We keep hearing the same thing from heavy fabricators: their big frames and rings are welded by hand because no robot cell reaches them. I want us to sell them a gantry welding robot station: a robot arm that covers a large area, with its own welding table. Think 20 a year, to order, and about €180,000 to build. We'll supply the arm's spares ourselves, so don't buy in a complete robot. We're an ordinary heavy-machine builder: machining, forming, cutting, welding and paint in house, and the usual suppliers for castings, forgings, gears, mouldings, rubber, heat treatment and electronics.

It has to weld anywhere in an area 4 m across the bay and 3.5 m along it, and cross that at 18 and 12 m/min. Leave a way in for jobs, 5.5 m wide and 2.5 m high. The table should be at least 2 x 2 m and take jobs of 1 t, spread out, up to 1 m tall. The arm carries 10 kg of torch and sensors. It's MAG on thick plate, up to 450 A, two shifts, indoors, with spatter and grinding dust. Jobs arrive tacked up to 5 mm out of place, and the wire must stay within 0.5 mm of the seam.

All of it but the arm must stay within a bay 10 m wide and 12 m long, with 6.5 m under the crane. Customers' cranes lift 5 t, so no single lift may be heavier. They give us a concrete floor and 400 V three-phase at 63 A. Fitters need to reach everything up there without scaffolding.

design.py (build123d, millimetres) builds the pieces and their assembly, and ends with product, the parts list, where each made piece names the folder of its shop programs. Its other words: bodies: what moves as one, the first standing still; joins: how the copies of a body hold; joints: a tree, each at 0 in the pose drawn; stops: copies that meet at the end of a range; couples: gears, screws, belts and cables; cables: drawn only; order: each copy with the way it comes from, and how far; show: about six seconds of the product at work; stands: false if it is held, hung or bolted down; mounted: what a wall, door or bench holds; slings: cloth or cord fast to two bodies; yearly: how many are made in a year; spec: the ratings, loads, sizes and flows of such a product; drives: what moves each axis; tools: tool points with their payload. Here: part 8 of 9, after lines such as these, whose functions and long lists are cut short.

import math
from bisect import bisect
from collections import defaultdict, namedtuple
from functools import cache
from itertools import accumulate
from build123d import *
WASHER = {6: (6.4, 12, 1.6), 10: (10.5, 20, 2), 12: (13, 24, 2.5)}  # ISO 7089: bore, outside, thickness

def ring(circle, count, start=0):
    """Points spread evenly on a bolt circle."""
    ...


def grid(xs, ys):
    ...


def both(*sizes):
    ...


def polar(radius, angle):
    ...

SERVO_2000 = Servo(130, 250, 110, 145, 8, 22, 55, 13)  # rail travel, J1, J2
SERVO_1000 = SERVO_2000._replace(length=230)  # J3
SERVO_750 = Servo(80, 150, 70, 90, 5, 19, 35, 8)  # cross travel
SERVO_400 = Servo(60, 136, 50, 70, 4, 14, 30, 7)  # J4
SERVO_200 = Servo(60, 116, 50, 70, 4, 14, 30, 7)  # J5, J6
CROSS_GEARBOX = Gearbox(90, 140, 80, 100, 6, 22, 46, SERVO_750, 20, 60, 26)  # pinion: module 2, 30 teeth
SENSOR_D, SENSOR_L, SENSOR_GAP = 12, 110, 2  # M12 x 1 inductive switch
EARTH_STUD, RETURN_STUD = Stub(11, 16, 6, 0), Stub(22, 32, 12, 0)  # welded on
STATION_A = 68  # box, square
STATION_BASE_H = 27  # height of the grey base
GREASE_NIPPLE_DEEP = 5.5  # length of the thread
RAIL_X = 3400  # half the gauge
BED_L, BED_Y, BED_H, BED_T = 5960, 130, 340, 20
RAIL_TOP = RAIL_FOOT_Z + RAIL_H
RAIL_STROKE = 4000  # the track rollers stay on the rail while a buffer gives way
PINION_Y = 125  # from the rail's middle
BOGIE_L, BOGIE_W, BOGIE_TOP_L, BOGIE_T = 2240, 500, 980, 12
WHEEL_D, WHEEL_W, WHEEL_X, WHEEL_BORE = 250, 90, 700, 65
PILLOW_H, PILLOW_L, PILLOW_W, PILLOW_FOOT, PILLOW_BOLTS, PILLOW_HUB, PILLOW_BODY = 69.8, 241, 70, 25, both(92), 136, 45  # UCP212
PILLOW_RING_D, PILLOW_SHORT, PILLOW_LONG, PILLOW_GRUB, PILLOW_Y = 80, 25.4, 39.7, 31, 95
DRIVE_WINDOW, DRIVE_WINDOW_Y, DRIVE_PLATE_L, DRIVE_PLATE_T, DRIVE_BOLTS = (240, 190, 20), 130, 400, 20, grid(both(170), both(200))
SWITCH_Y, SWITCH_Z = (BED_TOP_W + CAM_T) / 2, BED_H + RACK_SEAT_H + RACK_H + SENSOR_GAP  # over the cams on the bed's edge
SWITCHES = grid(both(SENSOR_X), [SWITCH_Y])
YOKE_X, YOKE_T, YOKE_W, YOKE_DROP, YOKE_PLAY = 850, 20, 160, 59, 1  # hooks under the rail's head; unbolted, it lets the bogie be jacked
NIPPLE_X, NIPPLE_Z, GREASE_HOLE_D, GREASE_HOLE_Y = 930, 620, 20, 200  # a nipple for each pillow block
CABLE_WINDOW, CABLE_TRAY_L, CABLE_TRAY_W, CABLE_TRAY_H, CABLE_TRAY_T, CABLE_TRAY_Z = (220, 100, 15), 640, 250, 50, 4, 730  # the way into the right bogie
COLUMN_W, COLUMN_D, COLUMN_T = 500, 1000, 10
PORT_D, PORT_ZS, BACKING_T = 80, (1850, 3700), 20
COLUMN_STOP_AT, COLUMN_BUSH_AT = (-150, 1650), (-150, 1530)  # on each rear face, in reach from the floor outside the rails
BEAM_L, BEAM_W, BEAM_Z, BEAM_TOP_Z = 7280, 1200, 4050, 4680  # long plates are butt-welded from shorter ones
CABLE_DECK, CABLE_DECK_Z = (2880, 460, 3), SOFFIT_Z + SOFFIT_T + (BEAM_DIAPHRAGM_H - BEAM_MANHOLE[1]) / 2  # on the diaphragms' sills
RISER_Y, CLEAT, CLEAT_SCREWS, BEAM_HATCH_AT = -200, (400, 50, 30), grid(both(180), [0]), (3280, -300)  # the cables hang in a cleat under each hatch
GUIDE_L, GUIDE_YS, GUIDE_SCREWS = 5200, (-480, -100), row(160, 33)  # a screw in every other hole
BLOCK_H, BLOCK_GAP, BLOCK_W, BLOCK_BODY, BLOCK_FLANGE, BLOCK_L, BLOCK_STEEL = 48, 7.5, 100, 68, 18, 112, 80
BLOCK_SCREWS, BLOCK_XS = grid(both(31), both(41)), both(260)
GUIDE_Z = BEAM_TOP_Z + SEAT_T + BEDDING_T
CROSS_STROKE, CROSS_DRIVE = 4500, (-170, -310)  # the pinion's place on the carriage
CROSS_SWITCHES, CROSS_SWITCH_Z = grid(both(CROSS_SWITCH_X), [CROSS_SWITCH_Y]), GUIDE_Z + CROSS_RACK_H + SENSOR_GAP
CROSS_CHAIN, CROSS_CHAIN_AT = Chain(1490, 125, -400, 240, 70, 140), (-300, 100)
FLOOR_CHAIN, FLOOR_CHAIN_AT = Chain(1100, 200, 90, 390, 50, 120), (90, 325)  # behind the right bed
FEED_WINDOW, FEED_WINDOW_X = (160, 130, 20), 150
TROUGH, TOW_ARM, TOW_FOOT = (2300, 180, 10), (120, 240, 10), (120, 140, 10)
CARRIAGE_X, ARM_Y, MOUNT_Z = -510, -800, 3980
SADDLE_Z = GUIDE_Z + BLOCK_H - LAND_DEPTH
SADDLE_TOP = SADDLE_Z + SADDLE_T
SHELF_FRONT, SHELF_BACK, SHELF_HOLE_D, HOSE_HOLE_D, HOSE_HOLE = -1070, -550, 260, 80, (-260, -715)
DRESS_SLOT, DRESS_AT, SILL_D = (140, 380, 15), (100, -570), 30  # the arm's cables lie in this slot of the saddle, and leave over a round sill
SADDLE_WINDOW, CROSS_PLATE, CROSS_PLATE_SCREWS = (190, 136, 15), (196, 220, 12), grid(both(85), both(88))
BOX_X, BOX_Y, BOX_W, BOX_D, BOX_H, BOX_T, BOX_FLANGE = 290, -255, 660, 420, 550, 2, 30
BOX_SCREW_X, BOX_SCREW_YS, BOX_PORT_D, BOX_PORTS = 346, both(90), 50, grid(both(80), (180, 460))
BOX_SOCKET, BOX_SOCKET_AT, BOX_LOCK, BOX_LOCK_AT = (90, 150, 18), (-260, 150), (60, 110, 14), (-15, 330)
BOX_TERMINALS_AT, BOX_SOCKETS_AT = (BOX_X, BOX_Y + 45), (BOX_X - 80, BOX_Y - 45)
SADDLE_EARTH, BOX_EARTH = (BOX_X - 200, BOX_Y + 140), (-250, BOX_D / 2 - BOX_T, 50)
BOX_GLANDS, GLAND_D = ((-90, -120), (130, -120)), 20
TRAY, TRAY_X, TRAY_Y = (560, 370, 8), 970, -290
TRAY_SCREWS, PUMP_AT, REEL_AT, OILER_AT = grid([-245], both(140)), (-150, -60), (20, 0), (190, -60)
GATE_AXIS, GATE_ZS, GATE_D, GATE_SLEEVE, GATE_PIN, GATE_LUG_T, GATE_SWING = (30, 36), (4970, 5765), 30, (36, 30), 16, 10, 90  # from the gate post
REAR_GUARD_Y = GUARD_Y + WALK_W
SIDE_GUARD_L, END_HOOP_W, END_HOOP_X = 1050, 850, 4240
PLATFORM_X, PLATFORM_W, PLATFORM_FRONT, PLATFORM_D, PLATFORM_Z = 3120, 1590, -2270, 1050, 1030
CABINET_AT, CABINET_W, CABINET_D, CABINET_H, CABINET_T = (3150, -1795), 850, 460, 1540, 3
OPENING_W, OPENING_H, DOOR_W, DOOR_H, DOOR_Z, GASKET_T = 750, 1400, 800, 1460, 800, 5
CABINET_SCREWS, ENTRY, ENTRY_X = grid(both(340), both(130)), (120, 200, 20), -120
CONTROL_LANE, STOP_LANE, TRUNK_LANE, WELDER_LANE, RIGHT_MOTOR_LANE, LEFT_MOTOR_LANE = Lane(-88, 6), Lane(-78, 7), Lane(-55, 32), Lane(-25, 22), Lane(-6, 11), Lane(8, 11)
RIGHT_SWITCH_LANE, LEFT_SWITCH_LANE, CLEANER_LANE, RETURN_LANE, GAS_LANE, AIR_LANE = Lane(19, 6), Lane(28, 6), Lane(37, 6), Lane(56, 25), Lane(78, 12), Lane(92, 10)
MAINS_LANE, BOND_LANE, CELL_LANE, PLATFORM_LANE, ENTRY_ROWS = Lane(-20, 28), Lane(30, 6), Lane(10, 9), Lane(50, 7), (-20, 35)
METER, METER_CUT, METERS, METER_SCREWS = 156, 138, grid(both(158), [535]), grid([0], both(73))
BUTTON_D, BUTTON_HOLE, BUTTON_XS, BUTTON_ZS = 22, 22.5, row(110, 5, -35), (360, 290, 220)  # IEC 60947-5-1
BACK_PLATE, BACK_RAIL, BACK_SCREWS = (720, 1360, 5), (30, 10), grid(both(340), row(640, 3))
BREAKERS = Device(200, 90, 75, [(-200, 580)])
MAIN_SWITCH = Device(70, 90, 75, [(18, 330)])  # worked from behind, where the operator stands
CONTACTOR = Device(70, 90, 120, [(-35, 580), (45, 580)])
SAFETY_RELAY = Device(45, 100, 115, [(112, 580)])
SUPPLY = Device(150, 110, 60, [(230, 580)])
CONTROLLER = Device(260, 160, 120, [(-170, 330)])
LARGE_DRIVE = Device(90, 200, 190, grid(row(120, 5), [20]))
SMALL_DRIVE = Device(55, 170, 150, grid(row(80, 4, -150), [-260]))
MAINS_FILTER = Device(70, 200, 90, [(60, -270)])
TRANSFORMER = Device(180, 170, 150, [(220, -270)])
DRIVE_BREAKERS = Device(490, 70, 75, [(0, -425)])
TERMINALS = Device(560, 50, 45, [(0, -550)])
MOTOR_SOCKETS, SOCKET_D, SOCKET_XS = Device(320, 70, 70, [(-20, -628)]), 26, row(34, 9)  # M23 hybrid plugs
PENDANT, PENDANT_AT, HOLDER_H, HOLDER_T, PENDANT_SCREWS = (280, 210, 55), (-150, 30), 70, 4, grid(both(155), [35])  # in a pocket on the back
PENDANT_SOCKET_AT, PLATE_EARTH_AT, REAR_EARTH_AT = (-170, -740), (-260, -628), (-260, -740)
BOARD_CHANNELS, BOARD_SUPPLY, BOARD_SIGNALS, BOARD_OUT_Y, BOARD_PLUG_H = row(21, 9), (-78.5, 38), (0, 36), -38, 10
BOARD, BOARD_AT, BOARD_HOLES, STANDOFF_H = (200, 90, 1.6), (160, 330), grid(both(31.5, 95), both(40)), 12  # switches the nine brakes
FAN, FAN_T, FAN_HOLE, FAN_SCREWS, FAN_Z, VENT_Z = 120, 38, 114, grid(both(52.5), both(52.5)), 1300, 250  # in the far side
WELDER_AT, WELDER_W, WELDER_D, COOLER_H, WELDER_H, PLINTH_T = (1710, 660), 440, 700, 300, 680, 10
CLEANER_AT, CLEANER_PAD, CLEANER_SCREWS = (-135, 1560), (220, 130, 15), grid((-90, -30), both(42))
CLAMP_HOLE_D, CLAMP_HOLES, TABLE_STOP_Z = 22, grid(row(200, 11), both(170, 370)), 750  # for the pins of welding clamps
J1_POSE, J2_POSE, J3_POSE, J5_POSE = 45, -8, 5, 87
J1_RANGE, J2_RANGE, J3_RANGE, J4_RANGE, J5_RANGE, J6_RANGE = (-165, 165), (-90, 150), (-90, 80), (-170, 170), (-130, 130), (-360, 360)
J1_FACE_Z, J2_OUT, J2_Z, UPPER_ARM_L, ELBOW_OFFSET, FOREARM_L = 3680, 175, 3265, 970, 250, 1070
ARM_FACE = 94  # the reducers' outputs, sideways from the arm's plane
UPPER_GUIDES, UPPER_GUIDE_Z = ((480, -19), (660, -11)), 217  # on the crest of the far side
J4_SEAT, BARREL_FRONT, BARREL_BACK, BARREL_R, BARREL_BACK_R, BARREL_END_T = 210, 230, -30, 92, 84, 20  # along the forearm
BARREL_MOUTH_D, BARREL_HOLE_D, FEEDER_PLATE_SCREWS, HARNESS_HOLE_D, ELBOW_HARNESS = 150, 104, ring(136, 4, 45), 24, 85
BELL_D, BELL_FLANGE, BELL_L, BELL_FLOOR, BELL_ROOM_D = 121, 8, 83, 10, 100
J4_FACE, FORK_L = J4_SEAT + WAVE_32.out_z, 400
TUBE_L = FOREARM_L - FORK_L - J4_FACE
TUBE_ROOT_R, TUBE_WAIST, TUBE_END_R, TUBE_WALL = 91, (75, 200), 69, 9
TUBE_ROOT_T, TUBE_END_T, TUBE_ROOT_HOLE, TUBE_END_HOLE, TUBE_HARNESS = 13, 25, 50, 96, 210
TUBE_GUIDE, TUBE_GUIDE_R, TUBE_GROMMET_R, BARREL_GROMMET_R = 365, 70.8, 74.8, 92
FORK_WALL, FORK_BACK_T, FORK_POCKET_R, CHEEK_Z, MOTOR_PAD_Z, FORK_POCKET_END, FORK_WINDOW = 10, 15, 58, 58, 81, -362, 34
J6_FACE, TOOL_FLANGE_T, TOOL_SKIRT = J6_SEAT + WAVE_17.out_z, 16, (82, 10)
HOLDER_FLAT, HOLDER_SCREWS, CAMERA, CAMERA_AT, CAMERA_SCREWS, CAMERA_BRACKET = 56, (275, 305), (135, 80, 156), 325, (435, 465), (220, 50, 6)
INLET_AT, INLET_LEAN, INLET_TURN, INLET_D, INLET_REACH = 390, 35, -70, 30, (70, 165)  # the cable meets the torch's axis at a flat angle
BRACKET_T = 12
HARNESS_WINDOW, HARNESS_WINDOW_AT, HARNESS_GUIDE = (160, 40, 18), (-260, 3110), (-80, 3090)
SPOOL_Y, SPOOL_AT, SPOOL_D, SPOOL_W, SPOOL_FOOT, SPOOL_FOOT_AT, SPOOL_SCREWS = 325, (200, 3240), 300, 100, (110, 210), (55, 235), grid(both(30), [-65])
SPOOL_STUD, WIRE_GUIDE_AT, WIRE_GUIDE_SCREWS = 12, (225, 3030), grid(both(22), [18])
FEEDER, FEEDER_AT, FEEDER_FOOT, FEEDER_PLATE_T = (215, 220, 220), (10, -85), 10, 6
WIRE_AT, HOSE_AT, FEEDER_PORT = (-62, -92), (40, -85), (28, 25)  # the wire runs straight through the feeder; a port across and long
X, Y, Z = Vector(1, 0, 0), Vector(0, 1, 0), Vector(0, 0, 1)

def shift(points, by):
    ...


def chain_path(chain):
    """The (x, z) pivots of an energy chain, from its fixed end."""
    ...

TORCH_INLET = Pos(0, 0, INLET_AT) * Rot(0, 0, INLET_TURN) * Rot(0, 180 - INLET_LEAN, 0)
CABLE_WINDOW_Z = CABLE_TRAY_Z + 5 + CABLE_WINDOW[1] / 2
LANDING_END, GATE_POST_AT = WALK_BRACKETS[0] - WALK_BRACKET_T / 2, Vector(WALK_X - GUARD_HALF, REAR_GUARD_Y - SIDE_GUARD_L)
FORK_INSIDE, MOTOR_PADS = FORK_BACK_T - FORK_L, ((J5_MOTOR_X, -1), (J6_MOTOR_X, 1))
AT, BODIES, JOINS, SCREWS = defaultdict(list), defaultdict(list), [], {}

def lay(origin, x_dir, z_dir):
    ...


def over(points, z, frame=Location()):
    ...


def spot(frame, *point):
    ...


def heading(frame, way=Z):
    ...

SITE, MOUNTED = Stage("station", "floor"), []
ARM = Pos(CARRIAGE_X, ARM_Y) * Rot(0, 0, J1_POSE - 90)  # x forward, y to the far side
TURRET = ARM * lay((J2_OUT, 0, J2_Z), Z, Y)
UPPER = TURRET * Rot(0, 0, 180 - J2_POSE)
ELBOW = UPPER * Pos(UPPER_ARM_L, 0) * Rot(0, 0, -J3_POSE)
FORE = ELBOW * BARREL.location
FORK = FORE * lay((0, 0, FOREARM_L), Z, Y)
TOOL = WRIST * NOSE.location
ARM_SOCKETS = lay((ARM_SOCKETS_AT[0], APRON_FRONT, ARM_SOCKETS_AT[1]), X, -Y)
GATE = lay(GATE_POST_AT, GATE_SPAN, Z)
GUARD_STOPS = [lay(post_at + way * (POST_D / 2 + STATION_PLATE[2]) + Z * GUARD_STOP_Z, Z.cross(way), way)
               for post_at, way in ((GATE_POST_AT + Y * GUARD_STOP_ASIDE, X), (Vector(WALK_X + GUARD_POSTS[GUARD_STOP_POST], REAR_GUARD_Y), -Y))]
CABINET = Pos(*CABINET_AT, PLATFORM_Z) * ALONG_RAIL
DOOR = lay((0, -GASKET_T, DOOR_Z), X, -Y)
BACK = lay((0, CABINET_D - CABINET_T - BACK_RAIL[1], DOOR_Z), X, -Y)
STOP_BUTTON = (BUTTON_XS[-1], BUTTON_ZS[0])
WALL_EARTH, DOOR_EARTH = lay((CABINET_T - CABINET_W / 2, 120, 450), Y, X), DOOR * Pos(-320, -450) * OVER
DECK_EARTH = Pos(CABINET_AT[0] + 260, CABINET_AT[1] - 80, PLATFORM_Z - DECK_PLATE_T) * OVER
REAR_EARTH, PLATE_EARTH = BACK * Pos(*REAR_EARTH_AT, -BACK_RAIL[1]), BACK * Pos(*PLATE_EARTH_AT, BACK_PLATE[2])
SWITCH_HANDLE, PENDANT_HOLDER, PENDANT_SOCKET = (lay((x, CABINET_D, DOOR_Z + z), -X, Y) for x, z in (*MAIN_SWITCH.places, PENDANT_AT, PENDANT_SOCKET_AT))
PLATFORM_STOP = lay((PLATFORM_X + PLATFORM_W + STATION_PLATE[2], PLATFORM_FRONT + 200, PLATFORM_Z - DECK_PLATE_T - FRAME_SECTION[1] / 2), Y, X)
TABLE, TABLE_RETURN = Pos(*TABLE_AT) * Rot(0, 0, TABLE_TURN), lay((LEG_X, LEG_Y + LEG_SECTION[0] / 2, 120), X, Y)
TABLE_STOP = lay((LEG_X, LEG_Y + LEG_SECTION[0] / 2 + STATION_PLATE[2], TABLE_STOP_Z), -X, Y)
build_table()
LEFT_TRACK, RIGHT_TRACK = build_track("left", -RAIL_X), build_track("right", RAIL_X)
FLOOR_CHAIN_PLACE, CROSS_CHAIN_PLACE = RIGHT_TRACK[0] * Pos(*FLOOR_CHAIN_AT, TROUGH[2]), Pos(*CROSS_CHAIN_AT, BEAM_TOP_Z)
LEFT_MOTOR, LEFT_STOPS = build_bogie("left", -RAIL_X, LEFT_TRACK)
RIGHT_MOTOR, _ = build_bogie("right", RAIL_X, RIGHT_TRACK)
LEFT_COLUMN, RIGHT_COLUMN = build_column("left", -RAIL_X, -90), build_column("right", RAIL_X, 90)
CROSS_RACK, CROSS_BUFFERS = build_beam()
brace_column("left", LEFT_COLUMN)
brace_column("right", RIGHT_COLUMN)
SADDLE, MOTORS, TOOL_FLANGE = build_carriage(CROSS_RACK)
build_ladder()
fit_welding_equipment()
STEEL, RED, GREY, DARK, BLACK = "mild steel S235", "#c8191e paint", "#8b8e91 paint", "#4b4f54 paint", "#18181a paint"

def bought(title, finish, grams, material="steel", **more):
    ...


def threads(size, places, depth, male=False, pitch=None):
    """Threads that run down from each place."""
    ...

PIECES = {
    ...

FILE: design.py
    "Pendant socket": bought("panel socket M20 x 1.5 with keyed plug, 19 poles", "nickel", 120, "brass", threads=threads(GLAND_D, [Pos()], 12, True, 1.5)),
    "Contactor": bought("four-pole contactor 400 V 80 A, 24 V coil, with mirror contact", "grey plastic", 1300, "PA6"),
    "Safety relay": bought("configurable safety relay, ten two-channel inputs, four outputs, 24 V", "yellow plastic", 300, "PA6"),
    "Power supply": bought("power supply 24 V 20 A, with fuse", "aluminium", 1300, "aluminium"),
    "Controller": bought("eight-axis robot motion controller, 24 V 60 W", "aluminium", 3000, "aluminium"),
    "Large drive": bought("servo drive 400 V, 8 A, 24 A peak, safe torque off, with built-in braking resistor", "grey plastic", 2700, "ABS"),
    "Small drive": bought("servo drive 400 V, 3 A, 9 A peak, safe torque off, with built-in braking resistor", "grey plastic", 1300, "ABS"),
    "Mains filter": bought("mains filter 400 V 40 A", "aluminium", 1800, "aluminium"),
    "Transformer": bought("control transformer 400 to 230 V, 1 kVA", DARK, 14000),
    "Terminals": bought("terminal strip, 10 ways of 63 A and 72 double-deck ways of 20 A", "grey plastic", 1400, "PA6"),
    "Motor sockets": bought("panel of nine shielded M23 hybrid couplings with keyed plugs, 630 V 30 A", "nickel", 2400, "zinc"),
    "Wiring duct": bought("wiring duct 40 x 60", "grey plastic", 350, "PVC"),
}

PIECES["Drive plate"]["threads"] = threads(SENSOR_D, over(SWITCHES, DRIVE_PLATE_T), DRIVE_PLATE_T, pitch=1)
PIECES["Cross plate"]["threads"] = threads(SENSOR_D, over(CROSS_SWITCHES, CROSS_PLATE[2]), CROSS_PLATE[2], pitch=1)

RAIL_RANGE, CROSS_RANGE = [BED_Y + y for y in both(RAIL_STROKE / 2)], [x - CARRIAGE_X for x in both(CROSS_STROKE / 2)]
AXES = [
    {"name": "rail", "type": "slide", "on": "floor", "moves": "portal", "at": [-RAIL_X, 0, RAIL_TOP], "axis": [0, 1, 0], "range": RAIL_RANGE},
    {"name": "cross", "type": "slide", "on": "portal", "moves": "carriage", "at": [CARRIAGE_X, GUIDE_YS[0], GUIDE_Z], "axis": [1, 0, 0], "range": CROSS_RANGE},
    *[{"name": name, "type": "hinge", "on": on, "moves": moves, "at": spot(frame, 0, 0, z), "axis": heading(frame, way), "range": [end - pose for end in ends]}
      for name, on, moves, frame, z, way, ends, pose in (
          ("J1", "carriage", "turret", ARM, J1_FACE_Z, Z, J1_RANGE, J1_POSE), ("J2", "turret", "upper arm", TURRET, ARM_FACE, -Z, J2_RANGE, J2_POSE),
          ("J3", "upper arm", "elbow", ELBOW, ARM_FACE, -Z, J3_RANGE, J3_POSE), ("J4", "elbow", "forearm", FORE, J4_FACE, Z, J4_RANGE, 0),
          ("J5", "forearm", "wrist", FORK, 0, Z, J5_RANGE, J5_POSE), ("J6", "wrist", "tool", TOOL, J6_FACE, Z, J6_RANGE, 0))]]


# ======== Cables and hoses
BLACK_CABLE, SERVO_CABLE, WIRE, EARTH_WIRE = "black rubber", "#e8791a plastic", "#2a4a9a plastic", "#8fb020 plastic"
WORLD, CARRIAGE = Location(), Pos(CARRIAGE_X, 0)
BEND_RATIO, BEAM_RUN_Z, WIRING_Z, BUNDLE_D, LUBE_Z, SLOT_RUN_Z, UNDER_PLATFORM_Z = 3.2, 4400, 230, 22, SADDLE_Z - 10, SADDLE_Z + 28, 600


def hung(body, frame, *points):
    """A cable's way through points of a frame."""
    return [[body, spot(frame, *point)] for point in points]


def laid(body, d, *corners):
    """A cable's way along straight runs, its corners rounded."""
    corners = [Vector(corner) for corner in corners]
    ways = [(b - a).normalized() for a, b in zip(corners, corners[1:])]
    stations = [(corners[0], ways[0])]
    for before, corner, after, arriving, leaving in zip(corners, corners[1:], corners[2:], ways, ways[1:]):
        back = min(BEND_RATIO * d * math.tan(math.radians(arriving.get_angle(leaving)) / 2), 0.49 * (corner - before).length, 0.49 * (after - corner).length)
        stations += [(corner - arriving * back, arriving), (corner + leaving * back, leaving)]
    return [[body, spot(WORLD, point), heading(WORLD, way)] for point, way in [*stations, (corners[-1], ways[-1])]]


def cable(d, *ways, finish=BLACK_CABLE):
    return {"d": d, "finish": finish, "through": [station for way in ways for station in way]}


def place_of(copy):
    name, number = copy.rsplit("-", 1)
    return AT[name][int(number) - 1]


def into_plug(body, motor, servo, d):
    """The last stretch of a motor's cable."""
    place = place_of(motor[0])
    return [[body, spot(place, 0, 0, -servo.length - back), heading(place)] for back in (2 * d, 0)]


def in_chain(chain, place, lane, fixed, moving):
    pivots = chain_path(chain)
    return [[fixed if x <= 0 and z < chain.height else moving, spot(place, x, lane, z)] for x, z in pivots]


def terminal(device, side, along=0, copy=0):
    """A terminal in the top (1) or bottom (-1) row of a device on the back plate."""
    x, y = device.places[copy]
    return x + along * device.width / 2, y + side * 0.4 * device.height, BACK_PLATE[2] + 0.7 * device.depth


def coupling(k, side):
    """Over a panel of motor sockets: a plug in its top (1) or bottom (-1) row."""
    return Vector(SOCKET_XS[k], side * 0.4 * MOTOR_SOCKETS.height, 0.7 * MOTOR_SOCKETS.depth)


def cabinet_plug(k, side):
    return terminal(MOTOR_SOCKETS, side, 2 * SOCKET_XS[k] / MOTOR_SOCKETS.width)


def cord_grip(face, down=0):
    """Under a stop station."""
    return spot(face, 0, -STATION_A / 2 - down, STATION_BASE_H / 2)


def on_board(x, y):
    return BOARD_AT[0] + x, BOARD_AT[1] + y, STANDOFF_H + BOARD[2] + BOARD_PLUG_H


def panel_wire(start, end, d=5, finish=WIRE):
    frame = CABINET * BACK
    return cable(d, laid("portal", d, *[spot(frame, *point) for point in (start, (*start[:2], WIRING_Z), (*end[:2], WIRING_Z), end)]), finish=finish)


def door_wire(points, end, d=7):
    """From the backs of door devices, round the hinge to the back plate."""
    slack = (60 - DOOR_W / 2, points[-1][1] - 80, -110)
    return cable(d, hung("door", CABINET * DOOR, *points, slack), hung("portal", CABINET * BACK, (end[0], end[1] - 30, WIRING_Z), (*end[:2], WIRING_Z - 60), end), finish=WIRE)


def at_entry(lane, which, z):
    """Over or under a cable's hole in one of the entry's two rows."""
    return spot(CABINET, ENTRY_X + ENTRY_ROWS[which], CABINET_D / 2 + lane.at, z - PLATFORM_Z)


def into_entry(lane, which, start):
    """From the back plate forward, and down through the platform to the tray."""
    start = spot(CABINET * BACK, *start)
    return [start, (start[0] - 50, *start[1:]), at_entry(lane, which, start[2]), at_entry(lane, which, CABLE_TRAY_Z + lane.d / 2 + 1)]


def through_bogie(lane):
    """Along the tray, through the window in the right bogie, and over its front wheel."""
    x = RAIL_X + lane.at
    return [(x, -BOGIE_L / 2 - 250, CABLE_TRAY_Z + lane.d / 2 + 1), (x, -BOGIE_L / 2 - 30, CABLE_WINDOW_Z), (x, -WHEEL_X - 150, CABLE_WINDOW_Z + 30), (x, RISER_Y, 1200)]


def from_cabinet(lane, start=None):
    return [*into_entry(lane, 0, start or terminal(TERMINALS, -1, -0.55 + lane.at / 240)), *through_bogie(lane)]


def round_to_tray(x, lane):
    """Forward under the platform, and back onto the open end of the tray."""
    end = -BOGIE_L / 2 - CABLE_TRAY_L - 200
    return [(x, end, UNDER_PLATFORM_Z), (RAIL_X + lane.at, end, CABLE_TRAY_Z + lane.d / 2 + 1)]


def on_deck(lane, x, y):
    return x, y, CABLE_DECK_Z + CABLE_DECK[2] + lane.d / 2 + 0.5


def out_of_column(lane, side, y):
    """Through the cleat over a column, and onto the cable deck at y."""
    return [(side * RAIL_X + lane.at, RISER_Y, BEAM_RUN_Z), (side * (CABLE_DECK[0] + 80), y, BEAM_RUN_Z), on_deck(lane, side * (CABLE_DECK[0] - 300), y)]


def down_left_column(lane, z):
    y = lane.at - 100
    return [*out_of_column(lane, 1, y), *out_of_column(lane, -1, y)[::-1], (lane.at - RAIL_X, RISER_Y, z)]


def to_cleaner(lane, rise):
    """Out of the left column by its port, and round to the torch cleaner."""
    x, z = COLUMN_W / 2 - RAIL_X + 30, PORT_ZS[0] + rise
    return [*down_left_column(lane, z + 200), (150 - RAIL_X, 0, z), (x, 0, z), (x, -400, 2120 + rise), (x, -COLUMN_D / 2 - CLEANER_PAD[2] - 20, 2120 + rise)]


def on_carriage(d, *corners):
    return laid("carriage", d, *[spot(CARRIAGE, *corner) for corner in corners])


def under_tray(x, y, *corners):
    """A lubrication line, from the front of a unit on the tray round the tray's edge."""
    edge, z = TRAY_Y - TRAY[1] / 2 - 18, SADDLE_TOP + 40
    return cable(4, on_carriage(4, (x, y, z), (x, edge, z), (x, edge, LUBE_Z), *corners))


def earth(body, start, stud, *between, height=EARTH_STUD.height):
    """An earth wire to the lug on a stud or under a screw."""
    return cable(6, laid(body, 6, start, *between, spot(stud, 0, 0, 60), spot(stud, 0, 0, height)), finish=EARTH_WIRE)


def to_switches(start, x):
    """To one limit switch of a bogie, and on to the other."""
    first, second = ((x + across, -along, SWITCH_Z + SENSOR_L + SENSOR_D) for along, across in SWITCHES[::-1])
    return [cable(6, laid("portal", 6, *start, (*first[:2], 1100), first)),
            cable(6, laid("portal", 6, first, *[(p[0] - 15, p[1], 1020) for p in (first, second)], second))]


def from_site(lane, across, start, onward):
    """Through the floor chain at that place across it, and forward beside the right bed to the tray."""
    x, y, z = spot(FLOOR_CHAIN_PLACE, FLOOR_CHAIN.end_x, across, FLOOR_CHAIN.end_z + FLOOR_CHAIN.height / 2)
    return cable(lane.d, hung("floor", WORLD, *start, (x, y - 60, TROUGH[2] + FLOOR_CHAIN.height / 2)), in_chain(FLOOR_CHAIN, FLOOR_CHAIN_PLACE, across, "floor", "portal"),
                 laid("portal", lane.d, (x, y - 100, z), (x, y - 300, z), (x, -900, UNDER_PLATFORM_Z), *round_to_tray(x, lane), *onward))


def to_welder(lane, y, height):
    """Out of the beam by its right window, and to the side of the power source."""
    side, behind, z = WELDER_AT[0] - WELDER_W / 2, 2 * y + 240, BEAM_TOP_Z + PLINTH_T + lane.d / 2
    return [*out_of_column(lane, 1, y), on_deck(lane, FEED_WINDOW_X, y), (FEED_WINDOW_X, y, BEAM_TOP_Z + 90), (FEED_WINDOW_X + 250, behind, z),
            (side - 300, behind, z), (side - 180, behind, BEAM_TOP_Z + height), (side, behind, BEAM_TOP_Z + height)]


def to_chain(lane, across):
    """Up through the beam's left window to the cross chain."""
    y, z = CROSS_CHAIN_AT[1] + across, BEAM_TOP_Z + CROSS_CHAIN.height / 2
    return [*out_of_column(lane, 1, y), on_deck(lane, 100, y), (-FEED_WINDOW_X - 25, y, z), (CROSS_CHAIN_AT[0] + 20, y, z)]


def box_terminal(x, side=1):
    return BOX_X + x, BOX_TERMINALS_AT[1] + side * 0.4 * TERMINALS.height, SADDLE_TOP + 0.7 * TERMINALS.depth


def box_plug(k, side, up=0):
    return coupling(k, side) + Vector(*BOX_SOCKETS_AT, SADDLE_TOP + up)


def apron_plug(k, side, out=0):
    return spot(CARRIAGE * ARM_SOCKETS, coupling(k + 2, side) + Z * out)


def box_port(side, port, inward):
    """Through a port in the box's left (-1) or right side."""
    y, z = BOX_PORTS[port]
    return [(BOX_X + side * (BOX_W / 2 + 40 * out), BOX_Y + y, SADDLE_TOP + z) for out in (inward, 0, -inward)]


def off_chain(lane, port):
    """From the cross chain in a loop up to a port of the box."""
    y, z = BOX_Y + BOX_PORTS[port][0], SADDLE_TOP + BOX_PORTS[port][1]
    return [*in_chain(CROSS_CHAIN, CROSS_CHAIN_PLACE, lane, "portal", "carriage"),
            *hung("carriage", CARRIAGE, (-80, 100 + lane, 4975), (-10, 95 + lane, 5080), (-70, 75 + lane, 5195), (-200, 55 + lane, 5245), (-305, y + 190, z), (-300, y + 75, z), (-200, y + 4, z),
                  *box_port(-1, port, 1))]


def through_slot(x, z):
    """Down from that height in the box, forward in the saddle's slot under the guardrail, and down over the sill."""
    inner, outer = (DRESS_AT[1] + side * (DRESS_SLOT[1] / 2 - 20) for side in (1, -1))
    return [(x, inner, z), (x, inner, SLOT_RUN_Z), (x, outer, SLOT_RUN_Z), (x, outer, SADDLE_Z - 150)]


def to_apron(k):
    """From a plug in the box to its fellow on the apron."""
    x, end = DRESS_AT[0] - 22 + 12 * k, spot(CARRIAGE.inverse(), *apron_plug(k, 1))
    return cable(10, on_carriage(10, box_plug(k, -1), box_plug(k, -1, 90), *through_slot(x, box_plug(k, -1, 90).Z), (end[0], end[1] - 60, end[2] + 80), (end[0], end[1] - 60, end[2]), end),
                 finish=SERVO_CABLE)


def off_apron(k, d):
    return laid("carriage", d, apron_plug(k, -1), apron_plug(k, -1, 70), Vector(apron_plug(k, -1, 70)) - Z * 70)

def dressed(offset):
    """Down the arm in its loops, to the elbow; offset: a cable's place in the dress pack."""
    def moved(body, frame, *points):
        return hung(body, Pos(offset) * frame, *points)

    return [moved("carriage", CARRIAGE, (-190, -760, 4260), (HOSE_HOLE[0] + 10, HOSE_HOLE[1], 4100), (*HOSE_HOLE, MOUNT_Z), (-305, -710, 3800), (-345, -730, 3600))
            + moved("turret", ARM, (-400, -200, 3330), (-415, -185, 3150), (-330, -185, 3005), (-195, -185, 2930), (-90, -190, 2985),
                    *[(HARNESS_GUIDE[0] + 12, -194, HARNESS_GUIDE[1] + z) for z in (-25, 0, 25)], (-50, -175, 3200)),
            moved("turret", ARM, (-48, -105, 3285), (-60, 60, 3320), (-30, 215, 3270))
            + moved("upper arm", UPPER, (150, 90, 275), *[(x + dx, y - 12, 262) for x, y in UPPER_GUIDES for dx in (-40, 0, 40)], (780, 20, 256), (890, 150, 235))]


def arm_cable(k, *ends, d=10, past_turret=True):
    """One cable of the bundle that leaves the apron's sockets for the arm."""
    across, along = ring(BUNDLE_D, 7)[k]
    loop, limb = dressed(Vector(across, along, 0.7 * along))
    return cable(d, off_apron(k + 1, d), loop, limb if past_turret else [], *ends)


def under_elbow(y):
    return hung("elbow", FORE, (-200, 170 + y, -170), (-30, 135 + y, -30), (90, 80 + y, 40))


def to_wrist(k, y):
    """In a loop that lets J4 turn, into the forearm, and on to a motor in the fork."""
    (_, way), hole = MOTOR_PADS[k], J4_FACE + TUBE_HARNESS
    x, end = MOTOR_PADS[k][0] + FOREARM_L, way * (MOTOR_PAD_Z - SERVO_200.length + 3)
    return [under_elbow(y), hung("elbow", FORE, (170, y, 100), (280, y, 150), (335, y, 215)),
            hung("forearm", FORE, (260, y, 330), (130, y, hole - 15), *[(TUBE_WAIST[0] + r, y, hole) for r in (12, -3, -18)], (32, y, hole + 9), (12, y, hole + 45), (5, y, J4_FACE + TUBE_L - 30), (5, y, FOREARM_L + FORK_INSIDE - 10),
                 (16, end / 3, FOREARM_L + FORK_INSIDE + 12), (38, 0.7 * end, FOREARM_L + FORK_INSIDE + 34), (43, end, x - 24), (30, end, x - 5), (8, end, x))]


def along_forearm(y):
    """Through the guide on the forearm, to the top of the wrist."""
    return hung("forearm", FORE, *[(-100, 6 + y, J4_FACE + TUBE_GUIDE + z) for z in (-25, 0, 25)], (-108, y, 720), (-100, y, 850), (-100, y, 980))


def into_feeder(port):
    """In a half circle behind the feeder, into one of its two inlets."""
    (x, y), inlet = port, FEEDER_FRONT - FEEDER_FOOT - FEEDER[2] - FEEDER_PORT[1]
    arc = [polar(WIRE_BEND, angle) for angle in range(0, 181, 30)]
    return [*[["elbow", spot(FORE, x, y + WIRE_BEND + across, inlet - 30 - back), heading(FORE, Vector(0, -back, -across) / WIRE_BEND)] for across, back in arc],
            ["elbow", spot(FORE, x, y, inlet), heading(FORE)]]


DRIVE_SLOTS = [(LARGE_DRIVE, k) for k in range(len(LARGE_DRIVE.places))] + [(SMALL_DRIVE, k) for k in range(len(SMALL_DRIVE.places))]
J4_MOTOR_BACK, FEEDER_FRONT = J4_SEAT - BELL_L - SERVO_400.length, BARREL_BACK - FEEDER_PLATE_T
WIRE_GUIDE_Y, WIRE_BEND = SPOOL_Y + BRACKET_T / 2 + 60, 135  # the wire's way bends nowhere under a radius of 120

# Supply rails
#   400 V three-phase, 63 A, with earth: site -> floor chain -> terminals -> main switch.
#     Behind two contactors in series: 40 A -> mains filter -> a breaker and a lead for each of the nine drives;  32 A -> welding power source.
#     Ahead of them: 4 A -> control transformer, 230 V 1 kVA -> power supply;  16 A with residual current trip -> trunk -> the box's isolator and socket.
#   24 V, 20 A: controller and pendant 3 A, safety relay and contactor coils 1.5 A, fan 0.3 A, switches, camera, pump and cleaner 3 A;
#     brake board 6.5 A, through a 10 A breaker and the fourth pole of both contactors.
#   42 V, 3 A: from the power source, in the hose package, to the wire feeder.
#   Welding current, 500 A: water-cooled hose package, torch, work, table, and a 185 mm2 return that passes by the wheels and bearings.
#   Gas goes to the valve in the power source, and from there with the torch's water in the hose package.  Air, 6 bar: torch cleaner and hose reel.
#   Earth: a stud each on the cabinet, its door, its back, the portal and the top box, a screw on the back plate and on the carriage;
#     each motor's cable earths the link that it stands on.
# Loads
#   Left and right rail motors, J1, J2 (6 A, 18 A peak) and J3 (3 A): a large drive each.  Cross motor (2 A), J4, J5, J6 (1.2 A): a small drive each.
#   One shielded hybrid cable to each motor carries power, encoder and brake, with plugs in the cabinet, in the top box and on the apron.
#     Each brake (24 V, 0.9 A at most) has a channel of the brake board.
#   The safety relay watches, on two channels each, the stop buttons (door, pendant, platform, both columns, two on the walkway, table),
#     the pendant's enabling switch, the ladder's gate and the site's fence.  When one opens, all nine drives go to safe torque off and both
#     contactors drop: the brakes close, and the power source with its arc and wire feed is dead.  The controller is told.
#   Limit switches are closed until they meet a cam, so a broken lead stops the axis too.
#     They, the buttons, lamps, camera, pump, cleaner valves and the power source's control lead go to the controller.
#   The torch's cable runs outside the wrist, so with it fitted the controller keeps J6 within half a turn each way.
PE_END, PUMP_FACE = spot(CABINET * BACK, *terminal(TERMINALS, -1, 0.7)), TRAY_Y + PUMP_AT[1] - 55
BLOCK_ENDS = [x + side * BLOCK_L / 2 for x in BLOCK_XS for side in (-1, 1)]
CROSS_PLUGS = [(*at, CROSS_SWITCH_Z + SENSOR_L + SENSOR_D) for at in shift(CROSS_SWITCHES, CROSS_DRIVE)]
LEFT_STOP, RIGHT_STOP = ([(side * (RAIL_X - COLUMN_STOP_AT[0]), COLUMN_D / 2 + out, z) for out, z in (
    (STATION_BASE_H / 2, COLUMN_STOP_AT[1] - STATION_A / 2), (STATION_BASE_H / 2, COLUMN_STOP_AT[1] - 70), (40, COLUMN_BUSH_AT[1]), (-120, COLUMN_BUSH_AT[1]))] for side in (-1, 1))
TRUNK_START, TRUNK_END = from_cabinet(TRUNK_LANE, cabinet_plug(2, -1)), box_plug(0, 1, 110)
CABLES = [
    # from the site's floor duct: mains, the fence's and the table's stop circuits, shielding gas, air, and the work return, which comes up again at the table
    *[from_site(lane, across, start, into_entry(lane, 1, terminal(TERMINALS, -1, along))[::-1]) for lane, across, start, along in (
        (MAINS_LANE, 0, [(RAIL_X + 700, -500, 14), (RAIL_X + 420, -380, 18)], 0.1), (CELL_LANE, 20, [(RAIL_X + 700, -450, 5), (RAIL_X + 440, -345, 14)], 0.3))],
    from_site(GAS_LANE, 32, [(RAIL_X + 700, -420, 6), (RAIL_X + 450, -320, 14)], [*through_bogie(GAS_LANE), *to_welder(GAS_LANE, 50, 480)]),
    from_site(AIR_LANE, 46, [(RAIL_X + 700, -380, 5), (RAIL_X + 470, -290, 14)], [*through_bogie(AIR_LANE), *to_cleaner(AIR_LANE, -6)]),
    from_site(RETURN_LANE, -32, [(RAIL_X + 700, -580, 13), (RAIL_X + 380, -440, 16)], [*through_bogie(RETURN_LANE), *to_welder(RETURN_LANE, 94, 420)]),
    cable(RETURN_LANE.d, hung("floor", TABLE * TABLE_RETURN, (0, 0, RETURN_STUD.height), (10, 10, 110), (30, 70, 190), (50, 107, 290))),
    cable(STOP_LANE.d, laid("floor", STOP_LANE.d, cord_grip(TABLE * TABLE_STOP), cord_grip(TABLE * TABLE_STOP, 400), spot(TABLE * TABLE_STOP, 40, 4 - TABLE_STOP_Z, 100))),
    # on the portal
    *[cable(lane.d, laid("portal", lane.d, *from_cabinet(lane), *to_welder(lane, y, height))) for lane, y, height in ((WELDER_LANE, 136, 360), (CONTROL_LANE, 68, 600))],
    cable(11, laid("portal", 11, *from_cabinet(RIGHT_MOTOR_LANE, cabinet_plug(0, -1)), (RAIL_X + PINION_Y, 0, 1200), (RAIL_X + PINION_Y, 0, 1100)),
          into_plug("portal", RIGHT_MOTOR, SERVO_2000, 11), finish=SERVO_CABLE),
    cable(11, laid("portal", 11, *from_cabinet(LEFT_MOTOR_LANE, cabinet_plug(1, -1)), *down_left_column(LEFT_MOTOR_LANE, 1300), (PINION_Y - RAIL_X, 0, 1100)),
          into_plug("portal", LEFT_MOTOR, SERVO_2000, 11), finish=SERVO_CABLE),
    *to_switches(from_cabinet(RIGHT_SWITCH_LANE), RAIL_X),
    *to_switches([*from_cabinet(LEFT_SWITCH_LANE), *down_left_column(LEFT_SWITCH_LANE, 1300)], -RAIL_X),
    cable(CLEANER_LANE.d, laid("portal", CLEANER_LANE.d, *from_cabinet(CLEANER_LANE), *to_cleaner(CLEANER_LANE, 6))),
    *[cable(4, laid("portal", 4, *[(x + across * y, end * along, NIPPLE_Z) for along, y in (
        (NIPPLE_X, BOGIE_W / 2 - GREASE_NIPPLE_DEEP), (NIPPLE_X, GREASE_HOLE_Y), (YOKE_X - 30, GREASE_HOLE_Y), (YOKE_X - 30, PILLOW_Y), (WHEEL_X + PILLOW_HUB / 2, PILLOW_Y))]))
      for x in both(RAIL_X) for end, across in grid((-1, 1), (-1, 1))],  # grease to the wheel bearings
    # the stop circuits: to the platform's edge; and by both columns, out of the left one's upper port, to the gate and the walkway
    *[cable(STOP_LANE.d, laid("portal", STOP_LANE.d, *corners)) for corners in (
        [*into_entry(PLATFORM_LANE, 1, terminal(TERMINALS, -1, 0.5))[:-1], at_entry(PLATFORM_LANE, 1, 810),
         *[(RAIL_X + x, CABINET_AT[1], z) for x, z in ((190, 810), (190, 690), (370, 690), (370, 885))], cord_grip(PLATFORM_STOP, 46), cord_grip(PLATFORM_STOP)],
        [*from_cabinet(STOP_LANE), (RAIL_X + STOP_LANE.at, RISER_Y, COLUMN_BUSH_AT[1]), *RIGHT_STOP[::-1]],
        [*RIGHT_STOP, (RAIL_X + STOP_LANE.at, RISER_Y, PORT_ZS[0]), *down_left_column(STOP_LANE, PORT_ZS[0]), *LEFT_STOP[::-1]],
        [*LEFT_STOP, (100 - RAIL_X, 0, PORT_ZS[0]), (100 - RAIL_X, 0, PORT_ZS[1]),
         *[(COLUMN_W / 2 + 35 - RAIL_X, y, z) for y, z in ((0, PORT_ZS[1]), (150, PORT_ZS[1] - 30), (640, PORT_ZS[1] - 30), (640, 4200))], (LANDING_END - 30, 640, 4200),
         *[GATE_POST_AT + offset for offset in ((-30, 36, 4200), (-30, 36, 5380))], cord_grip(GUARD_STOPS[0], 106), cord_grip(GUARD_STOPS[0])],
        [cord_grip(GUARD_STOPS[0]), cord_grip(GUARD_STOPS[0], 606), *[spot(GATE, *GATE_AXIS, GATE_ZS[0] - GATE_SLEEVE[1] - GATE_LUG_T - down) for down in (50, 0)]],
        [cord_grip(GUARD_STOPS[0]), cord_grip(GUARD_STOPS[0], 50), *[GATE_POST_AT + (28, y, z) for y, z in ((20, 5350), (20, BEAM_TOP_Z + 4), (SIDE_GUARD_L - 26, BEAM_TOP_Z + 4))],
         (cord_grip(GUARD_STOPS[1])[0], REAR_GUARD_Y - 26, BEAM_TOP_Z + 4), (cord_grip(GUARD_STOPS[1])[0], REAR_GUARD_Y - 26, 5350), cord_grip(GUARD_STOPS[1], 50), cord_grip(GUARD_STOPS[1])])],
    # air from a tee under the right hatch to the reel, the trunk to the box, and the hose package from the power source to the feeder
    cable(AIR_LANE.d, laid("portal", AIR_LANE.d, (RAIL_X + AIR_LANE.at, RISER_Y, BEAM_RUN_Z - 150), *to_chain(AIR_LANE, 0))[:-1], in_chain(CROSS_CHAIN, CROSS_CHAIN_PLACE, 0, "portal", "carriage"),
          on_carriage(AIR_LANE.d, (-90, 100, 4955), (20, 100, 4955), *[(x, y, SADDLE_TOP + 32) for x, y in (
              (150, -20), (670, -20), (760, -140), (TRAY_X + REEL_AT[0], -140), (TRAY_X + REEL_AT[0], TRAY_Y + REEL_AT[1] + 45))])),
    cable(TRUNK_LANE.d, laid("portal", TRUNK_LANE.d, TRUNK_START[0], *TRUNK_START[2:], *to_chain(TRUNK_LANE, 35))[:-1], off_chain(35, 3),
          hung("carriage", CARRIAGE, (85, BOX_Y + 65, 5220), (115, BOX_Y + 20, 5090), TRUNK_END, box_plug(0, 1))),
    cable(28, hung("portal", WORLD, (WELDER_AT[0] - 120, WELDER_AT[1] - WELDER_D / 2, BEAM_TOP_Z + 400), (WELDER_AT[0] - 180, 230, BEAM_TOP_Z + 330), (WELDER_AT[0] - 330, 230, BEAM_TOP_Z + 90)),
          laid("portal", 28, (1150, 200, BEAM_TOP_Z + 16), (850, 10, BEAM_TOP_Z + 16), (0, 10, BEAM_TOP_Z + 16), (-200, 65, BEAM_TOP_Z + 30)), off_chain(-35, 1),
          hung("carriage", CARRIAGE, (75, BOX_Y - 100, 5215), (80, BOX_Y - 130, 5090)), on_carriage(28, *through_slot(DRESS_AT[0] - 48, 4950)),
          hung("carriage", CARRIAGE, (25, -775, 4490), (-110, -820, 4370)), *dressed(Vector(-10, 21, 0)), hung("elbow", FORE, (-40, 205, -200)), into_feeder(HOSE_AT)),
    # the trunk's tails: six more motors at each end, and its signal and socket cores
    *[cable(10, laid("portal", 10, *into_entry(TRUNK_LANE, 0, start)[:2], at_entry(TRUNK_LANE, 0, PLATFORM_Z + 110), at_entry(TRUNK_LANE, 0, PLATFORM_Z + 30)), finish=SERVO_CABLE)
      for start in (*[cabinet_plug(k, -1) for k in range(3, 9)], terminal(TERMINALS, -1, -0.1))],
    *[cable(10, on_carriage(10, start, Vector(start) + Z * 70, TRUNK_END + Z * 40), finish=SERVO_CABLE) for start in (*[box_plug(k, 1) for k in range(1, 8)], box_terminal(-140))],
    # on the carriage
    *[to_apron(k) for k in range(7)],
    cable(11, hung("carriage", CARRIAGE, box_plug(7, -1), box_plug(7, -1, 60), (250, BOX_Y - 20, 4990), (70, BOX_Y + 70, 4990), *box_port(-1, 2, -1), (-200, -185, 4930), (-420, -240, 4850),
                   (-550, -250, 4930), (-540, -250, 5160), (-400, -270, 5240), (-220, -305, 5180)), into_plug("carriage", MOTORS["cross"], SERVO_750, 11), finish=SERVO_CABLE),
    cable(6, hung("carriage", CARRIAGE, box_terminal(230, -1), (535, BOX_Y - 50, 4950), *box_port(1, 0, -1), (TRAY_X + PUMP_AT[0] - 115, TRAY_Y + PUMP_AT[1], SADDLE_TOP + 120),
                  (TRAY_X + PUMP_AT[0] - 75, TRAY_Y + PUMP_AT[1], SADDLE_TOP + 90))),  # grease pump
    cable(6, hung("carriage", CARRIAGE, box_terminal(-265, -1), (30, BOX_Y - 50, 4950), *box_port(-1, 0, -1), (-105, -350, 4950), (-92, -355, 4890), CROSS_PLUGS[1])),
    cable(6, on_carriage(6, CROSS_PLUGS[1], *[(x, y - 30, z + 50) for x, y, z in CROSS_PLUGS[::-1]], CROSS_PLUGS[0])),  # limit switches
    # grease to the four guide blocks, and oil to the pinion
    *[under_tray(TRAY_X + PUMP_AT[0] + dx, PUMP_FACE, (TRAY_X + PUMP_AT[0] + dx, y + dy, LUBE_Z), (BLOCK_ENDS[3] + 50, y, LUBE_Z), (BLOCK_ENDS[3], y, LUBE_Z))
      for dx, dy, y in zip((-40, -20), (0, -100), GUIDE_YS)],
    *[cable(4, on_carriage(4, (BLOCK_ENDS[2], y, LUBE_Z), (BLOCK_ENDS[1], y, LUBE_Z))) for y in GUIDE_YS],
    under_tray(TRAY_X + OILER_AT[0], TRAY_Y + OILER_AT[1] - 47, (TRAY_X + OILER_AT[0], CROSS_DRIVE[1], LUBE_Z), (CROSS_DRIVE[0] + 110, CROSS_DRIVE[1], LUBE_Z),
               (CROSS_DRIVE[0] + CROSS_GEARBOX.pinion / 2, CROSS_DRIVE[1], GUIDE_Z + 15)),
    # earth
    *[earth("carriage", spot(CARRIAGE, *box_terminal(x)), CARRIAGE * stud, spot(CARRIAGE * Pos(0, 15, 40), *box_terminal(x)), height=height)
      for x, stud, height in ((-200, Pos(*SADDLE_EARTH, SADDLE_TOP), WASHER[6][2] + 6), (-180, Pos(BOX_X, BOX_Y, SADDLE_TOP) * lay(BOX_EARTH, X, -Y), EARTH_STUD.height))],
    earth("portal", PE_END, DECK_EARTH, *into_entry(BOND_LANE, 1, terminal(TERMINALS, -1, 0.7))[1:-1], at_entry(BOND_LANE, 1, PLATFORM_Z - 65)),
    *[earth("portal", spot(CABINET * BACK, *terminal(TERMINALS, -1, along)), CABINET * stud, spot(CABINET * BACK, *terminal(TERMINALS, -1, along)[:2], out), height=height)
      for along, out, stud, height in ((-0.97, WIRING_Z, WALL_EARTH, EARTH_STUD.height), (-0.94, 70, PLATE_EARTH, WASHER[6][2] + 6), (-0.99, 90, REAR_EARTH, EARTH_STUD.height))],
    cable(6, hung("portal", CABINET * WALL_EARTH, (0, 0, EARTH_STUD.height), (-10, -30, 70), (-20, -170, 110)), hung("door", CABINET * DOOR_EARTH, (0, 20, 70), (0, 0, EARTH_STUD.height)),
          finish=EARTH_WIRE),
    cable(11, off_apron(0, 11), hung("carriage", CARRIAGE, (-20, ARM_Y, 4260)), into_plug("carriage", MOTORS["J1"], SERVO_2000, 11), finish=SERVO_CABLE),
    *[cable(9, hung("carriage", CARRIAGE, box_terminal(start, -1), (BOX_X + start, BOX_Y, SADDLE_TOP + z / 2 + 70),
                    *[(BOX_X + x, BOX_Y - BOX_D / 2 + y, SADDLE_TOP + z) for y in (50, 0)])) for start, (x, z) in ((-275, BOX_SOCKET_AT), (10, BOX_LOCK_AT))],  # socket and isolator
    # down the arm
    arm_cable(0, hung("turret", TURRET, (-20, -170, -290), (0, -105, -380), (0, -50, -408), (0, -14, -392)), into_plug("turret", MOTORS["J2"], SERVO_2000, 10), past_turret=False),
    arm_cable(1, hung("elbow", ELBOW, (20, 175, 90), (50, 150, -150), (30, 105, -300), (10, 50, -358), (0, 14, -346)), into_plug("elbow", MOTORS["J3"], SERVO_1000, 10)),
    arm_cable(2, under_elbow(18), hung("elbow", FORE, (145, 45, 75), (135, 10, ELBOW_HARNESS), (110, 0, ELBOW_HARNESS), (BARREL_R - 10, 0, ELBOW_HARNESS), (54, 0, 62), (47, 0, J4_MOTOR_BACK + 35),
                                       (35, 0, J4_MOTOR_BACK + 10), (8, 0, J4_MOTOR_BACK + 3)), d=8),
    arm_cable(3, *to_wrist(0, 4.5), d=8),
    arm_cable(4, *to_wrist(1, -4.5), d=8),
    arm_cable(5, hung("elbow", FORE, (-190, 160, -170), (-20, 105, 20), (-45, 95, 190)), hung("forearm", FORE, (-85, 40, 350)), along_forearm(-20),
              hung("wrist", TOOL, (60, 20, -90), (180, 20, -55), (232, 20, 60), (190, 20, 175)), hung("tool", TOOL, (HOLDER_FLAT + CAMERA_BRACKET[2] + CAMERA[0] / 2, 0, CAMERA_AT - 30)), d=8),
    # welding wire from the spool to the feeder, and the torch cable from there
    cable(1.2, hung("turret", ARM, *[(WIRE_GUIDE_AT[0], WIRE_GUIDE_Y, z) for z in (SPOOL_AT[1] - SPOOL_D / 2 + 24, WIRE_GUIDE_AT[1] + 30)]), finish="copper"),
    # the conduit hangs in a loop, 2.4 m in all, of which J2 and J3 need 2.2 m at the ends of their ranges
    cable(14, hung("turret", ARM, *[(WIRE_GUIDE_AT[0], WIRE_GUIDE_Y, WIRE_GUIDE_AT[1] + z) for z in (30, -30, -90)], (230, 385, 2750)),
          hung("upper arm", ARM, (255, 350, 2350), (290, 310, 2060)), hung("elbow", ARM, (265, 300, 1865), (120, 265, 1780), (-25, 220, 1860), (-100, 205, 2035), (-190, 190, 2115)),
          into_feeder(WIRE_AT)),
    cable(24, hung("elbow", FORE, *[(*WIRE_AT, FEEDER_FRONT + z) for z in (FEEDER_PORT[1], 120)], (-85, -95, 230)), hung("forearm", FORE, (-120, -40, 420)), along_forearm(0),
          hung("wrist", TOOL, (85, -35, -135), (175, -90, -85), (180, -160, 5), (110, -185, 95)), hung("tool", TOOL * TORCH_INLET, *[(0, 0, INLET_REACH[1] + out) for out in (90, 40, 0)])),
    # in the cabinet, and to the pendant
    *[panel_wire(start, end, 14, BLACK_CABLE) for start, end in (
        (terminal(TERMINALS, 1, -0.9), terminal(MAIN_SWITCH, -1)), (terminal(MAIN_SWITCH, 1), terminal(CONTACTOR, -1)), (terminal(CONTACTOR, 1), terminal(CONTACTOR, -1, 0, 1)),
        (terminal(CONTACTOR, 1, 0, 1), terminal(BREAKERS, 1, -0.6)))],
    *[panel_wire(start, end, 10, BLACK_CABLE) for start, end in (
        (terminal(BREAKERS, -1, -0.8), terminal(TERMINALS, 1, -0.75)), (terminal(BREAKERS, -1, -0.3), terminal(MAINS_FILTER, 1)),
        (terminal(MAINS_FILTER, -1), terminal(DRIVE_BREAKERS, -1, 0.95)), (terminal(MAIN_SWITCH, 1, 0.6), terminal(BREAKERS, 1, 0.4)),
        (terminal(BREAKERS, -1, 0.2), terminal(TERMINALS, 1, -0.1)), (terminal(BREAKERS, -1, 0.7), terminal(TRANSFORMER, -1)), (terminal(TRANSFORMER, 1), terminal(SUPPLY, 1)))],
    *[panel_wire(terminal(DRIVE_BREAKERS, 1, 0.22 * n - 0.88), terminal(drive, 1, -0.6, k), 9, BLACK_CABLE) for n, (drive, k) in enumerate(DRIVE_SLOTS)],
    *[panel_wire(terminal(a, 1, side, j), terminal(b, 1, side, k)) for side in (0, 0.6) for (a, j), (b, k) in zip(DRIVE_SLOTS, DRIVE_SLOTS[1:])],  # safe torque off, field bus
    *[panel_wire(terminal(drive, -1, 0, k), cabinet_plug(n, 1), 8, SERVO_CABLE) for n, (drive, k) in enumerate(DRIVE_SLOTS)],
    *[panel_wire(start, end) for start, end in (
        (terminal(SUPPLY, -1, -0.6), terminal(CONTROLLER, 1, 0.8)), (terminal(SUPPLY, -1, -0.2), terminal(SAFETY_RELAY, 1, 0.5)), (terminal(SAFETY_RELAY, -1, -0.5), terminal(CONTACTOR, 1, 0.7, 1)),
        (terminal(SAFETY_RELAY, -1), terminal(CONTACTOR, -1, 0.7)), (terminal(SAFETY_RELAY, -1, 0.5), terminal(LARGE_DRIVE, 1)),
        (terminal(SAFETY_RELAY, 1), terminal(TERMINALS, 1, 0.4)), (terminal(SAFETY_RELAY, -1, 0.8), terminal(CONTROLLER, 1, 0.2)),
        (terminal(SUPPLY, -1, 0.2), terminal(BREAKERS, 1, 0.9)), (terminal(BREAKERS, -1, 0.9), terminal(CONTACTOR, 1, -0.7)),
        (terminal(CONTACTOR, -1, -0.7), terminal(CONTACTOR, 1, -0.7, 1)), (terminal(CONTACTOR, -1, -0.7, 1), on_board(*BOARD_SUPPLY)), (terminal(CONTROLLER, 1, 0.5), on_board(*BOARD_SIGNALS)),
        (terminal(CONTROLLER, -1, -0.3), terminal(LARGE_DRIVE, 1, 0.6)), (terminal(CONTROLLER, -1, 0.8), terminal(TERMINALS, 1, 0.8)))],
    *[panel_wire((*PENDANT_SOCKET_AT, 12 - BACK_RAIL[1] - CABINET_T), end) for end in (terminal(SAFETY_RELAY, 1, -0.8), terminal(CONTROLLER, -1, 0.3))],
    cable(8, hung("portal", CABINET * PENDANT_HOLDER, (PENDANT[0] / 2, 150, 32), (185, 135, 36), (205, 20, 45), (170, -500, 90), (80, -740, 130)),
          hung("portal", CABINET * PENDANT_SOCKET, (0, 0, 95), (0, 0, 50))),
    *[panel_wire(on_board(x, BOARD_OUT_Y), cabinet_plug(n, 1), 4) for n, x in enumerate(BOARD_CHANNELS)],  # a pair for each brake
    cable(5, laid("portal", 5, *[spot(CABINET * BACK, *point) for point in (terminal(SUPPLY, -1, 0.6), (*terminal(SUPPLY, -1, 0.6)[:2], WIRING_Z))],
                  *[spot(CABINET, x - CABINET_W / 2, CABINET_D / 2, FAN_Z + FAN / 2) for x in (120, CABINET_T + FAN_T)]), finish=WIRE),
    door_wire([(*STOP_BUTTON, -45), (*STOP_BUTTON, -90)], terminal(SAFETY_RELAY, 1, -0.5)),
    *[cable(4, laid("door", 4, *[spot(CABINET * DOOR, x, z, depth) for x, depth in ((a, -45), (a, -75), (b, -75), (b, -45))]), finish=WIRE)
      for z in BUTTON_ZS for a, b in zip(BUTTON_XS, BUTTON_XS[1:]) if (b, z) != STOP_BUTTON],
    *[door_wire([(BUTTON_XS[0], z, depth) for depth in (-45, -90)], terminal(CONTROLLER, -1, k / 5 - 0.9)) for k, z in enumerate(BUTTON_ZS)],
    *[door_wire([(*at, -52), (*at, -100)], terminal(BREAKERS, -1, k / 10 + 0.5), 5) for k, at in enumerate(METERS)],
]
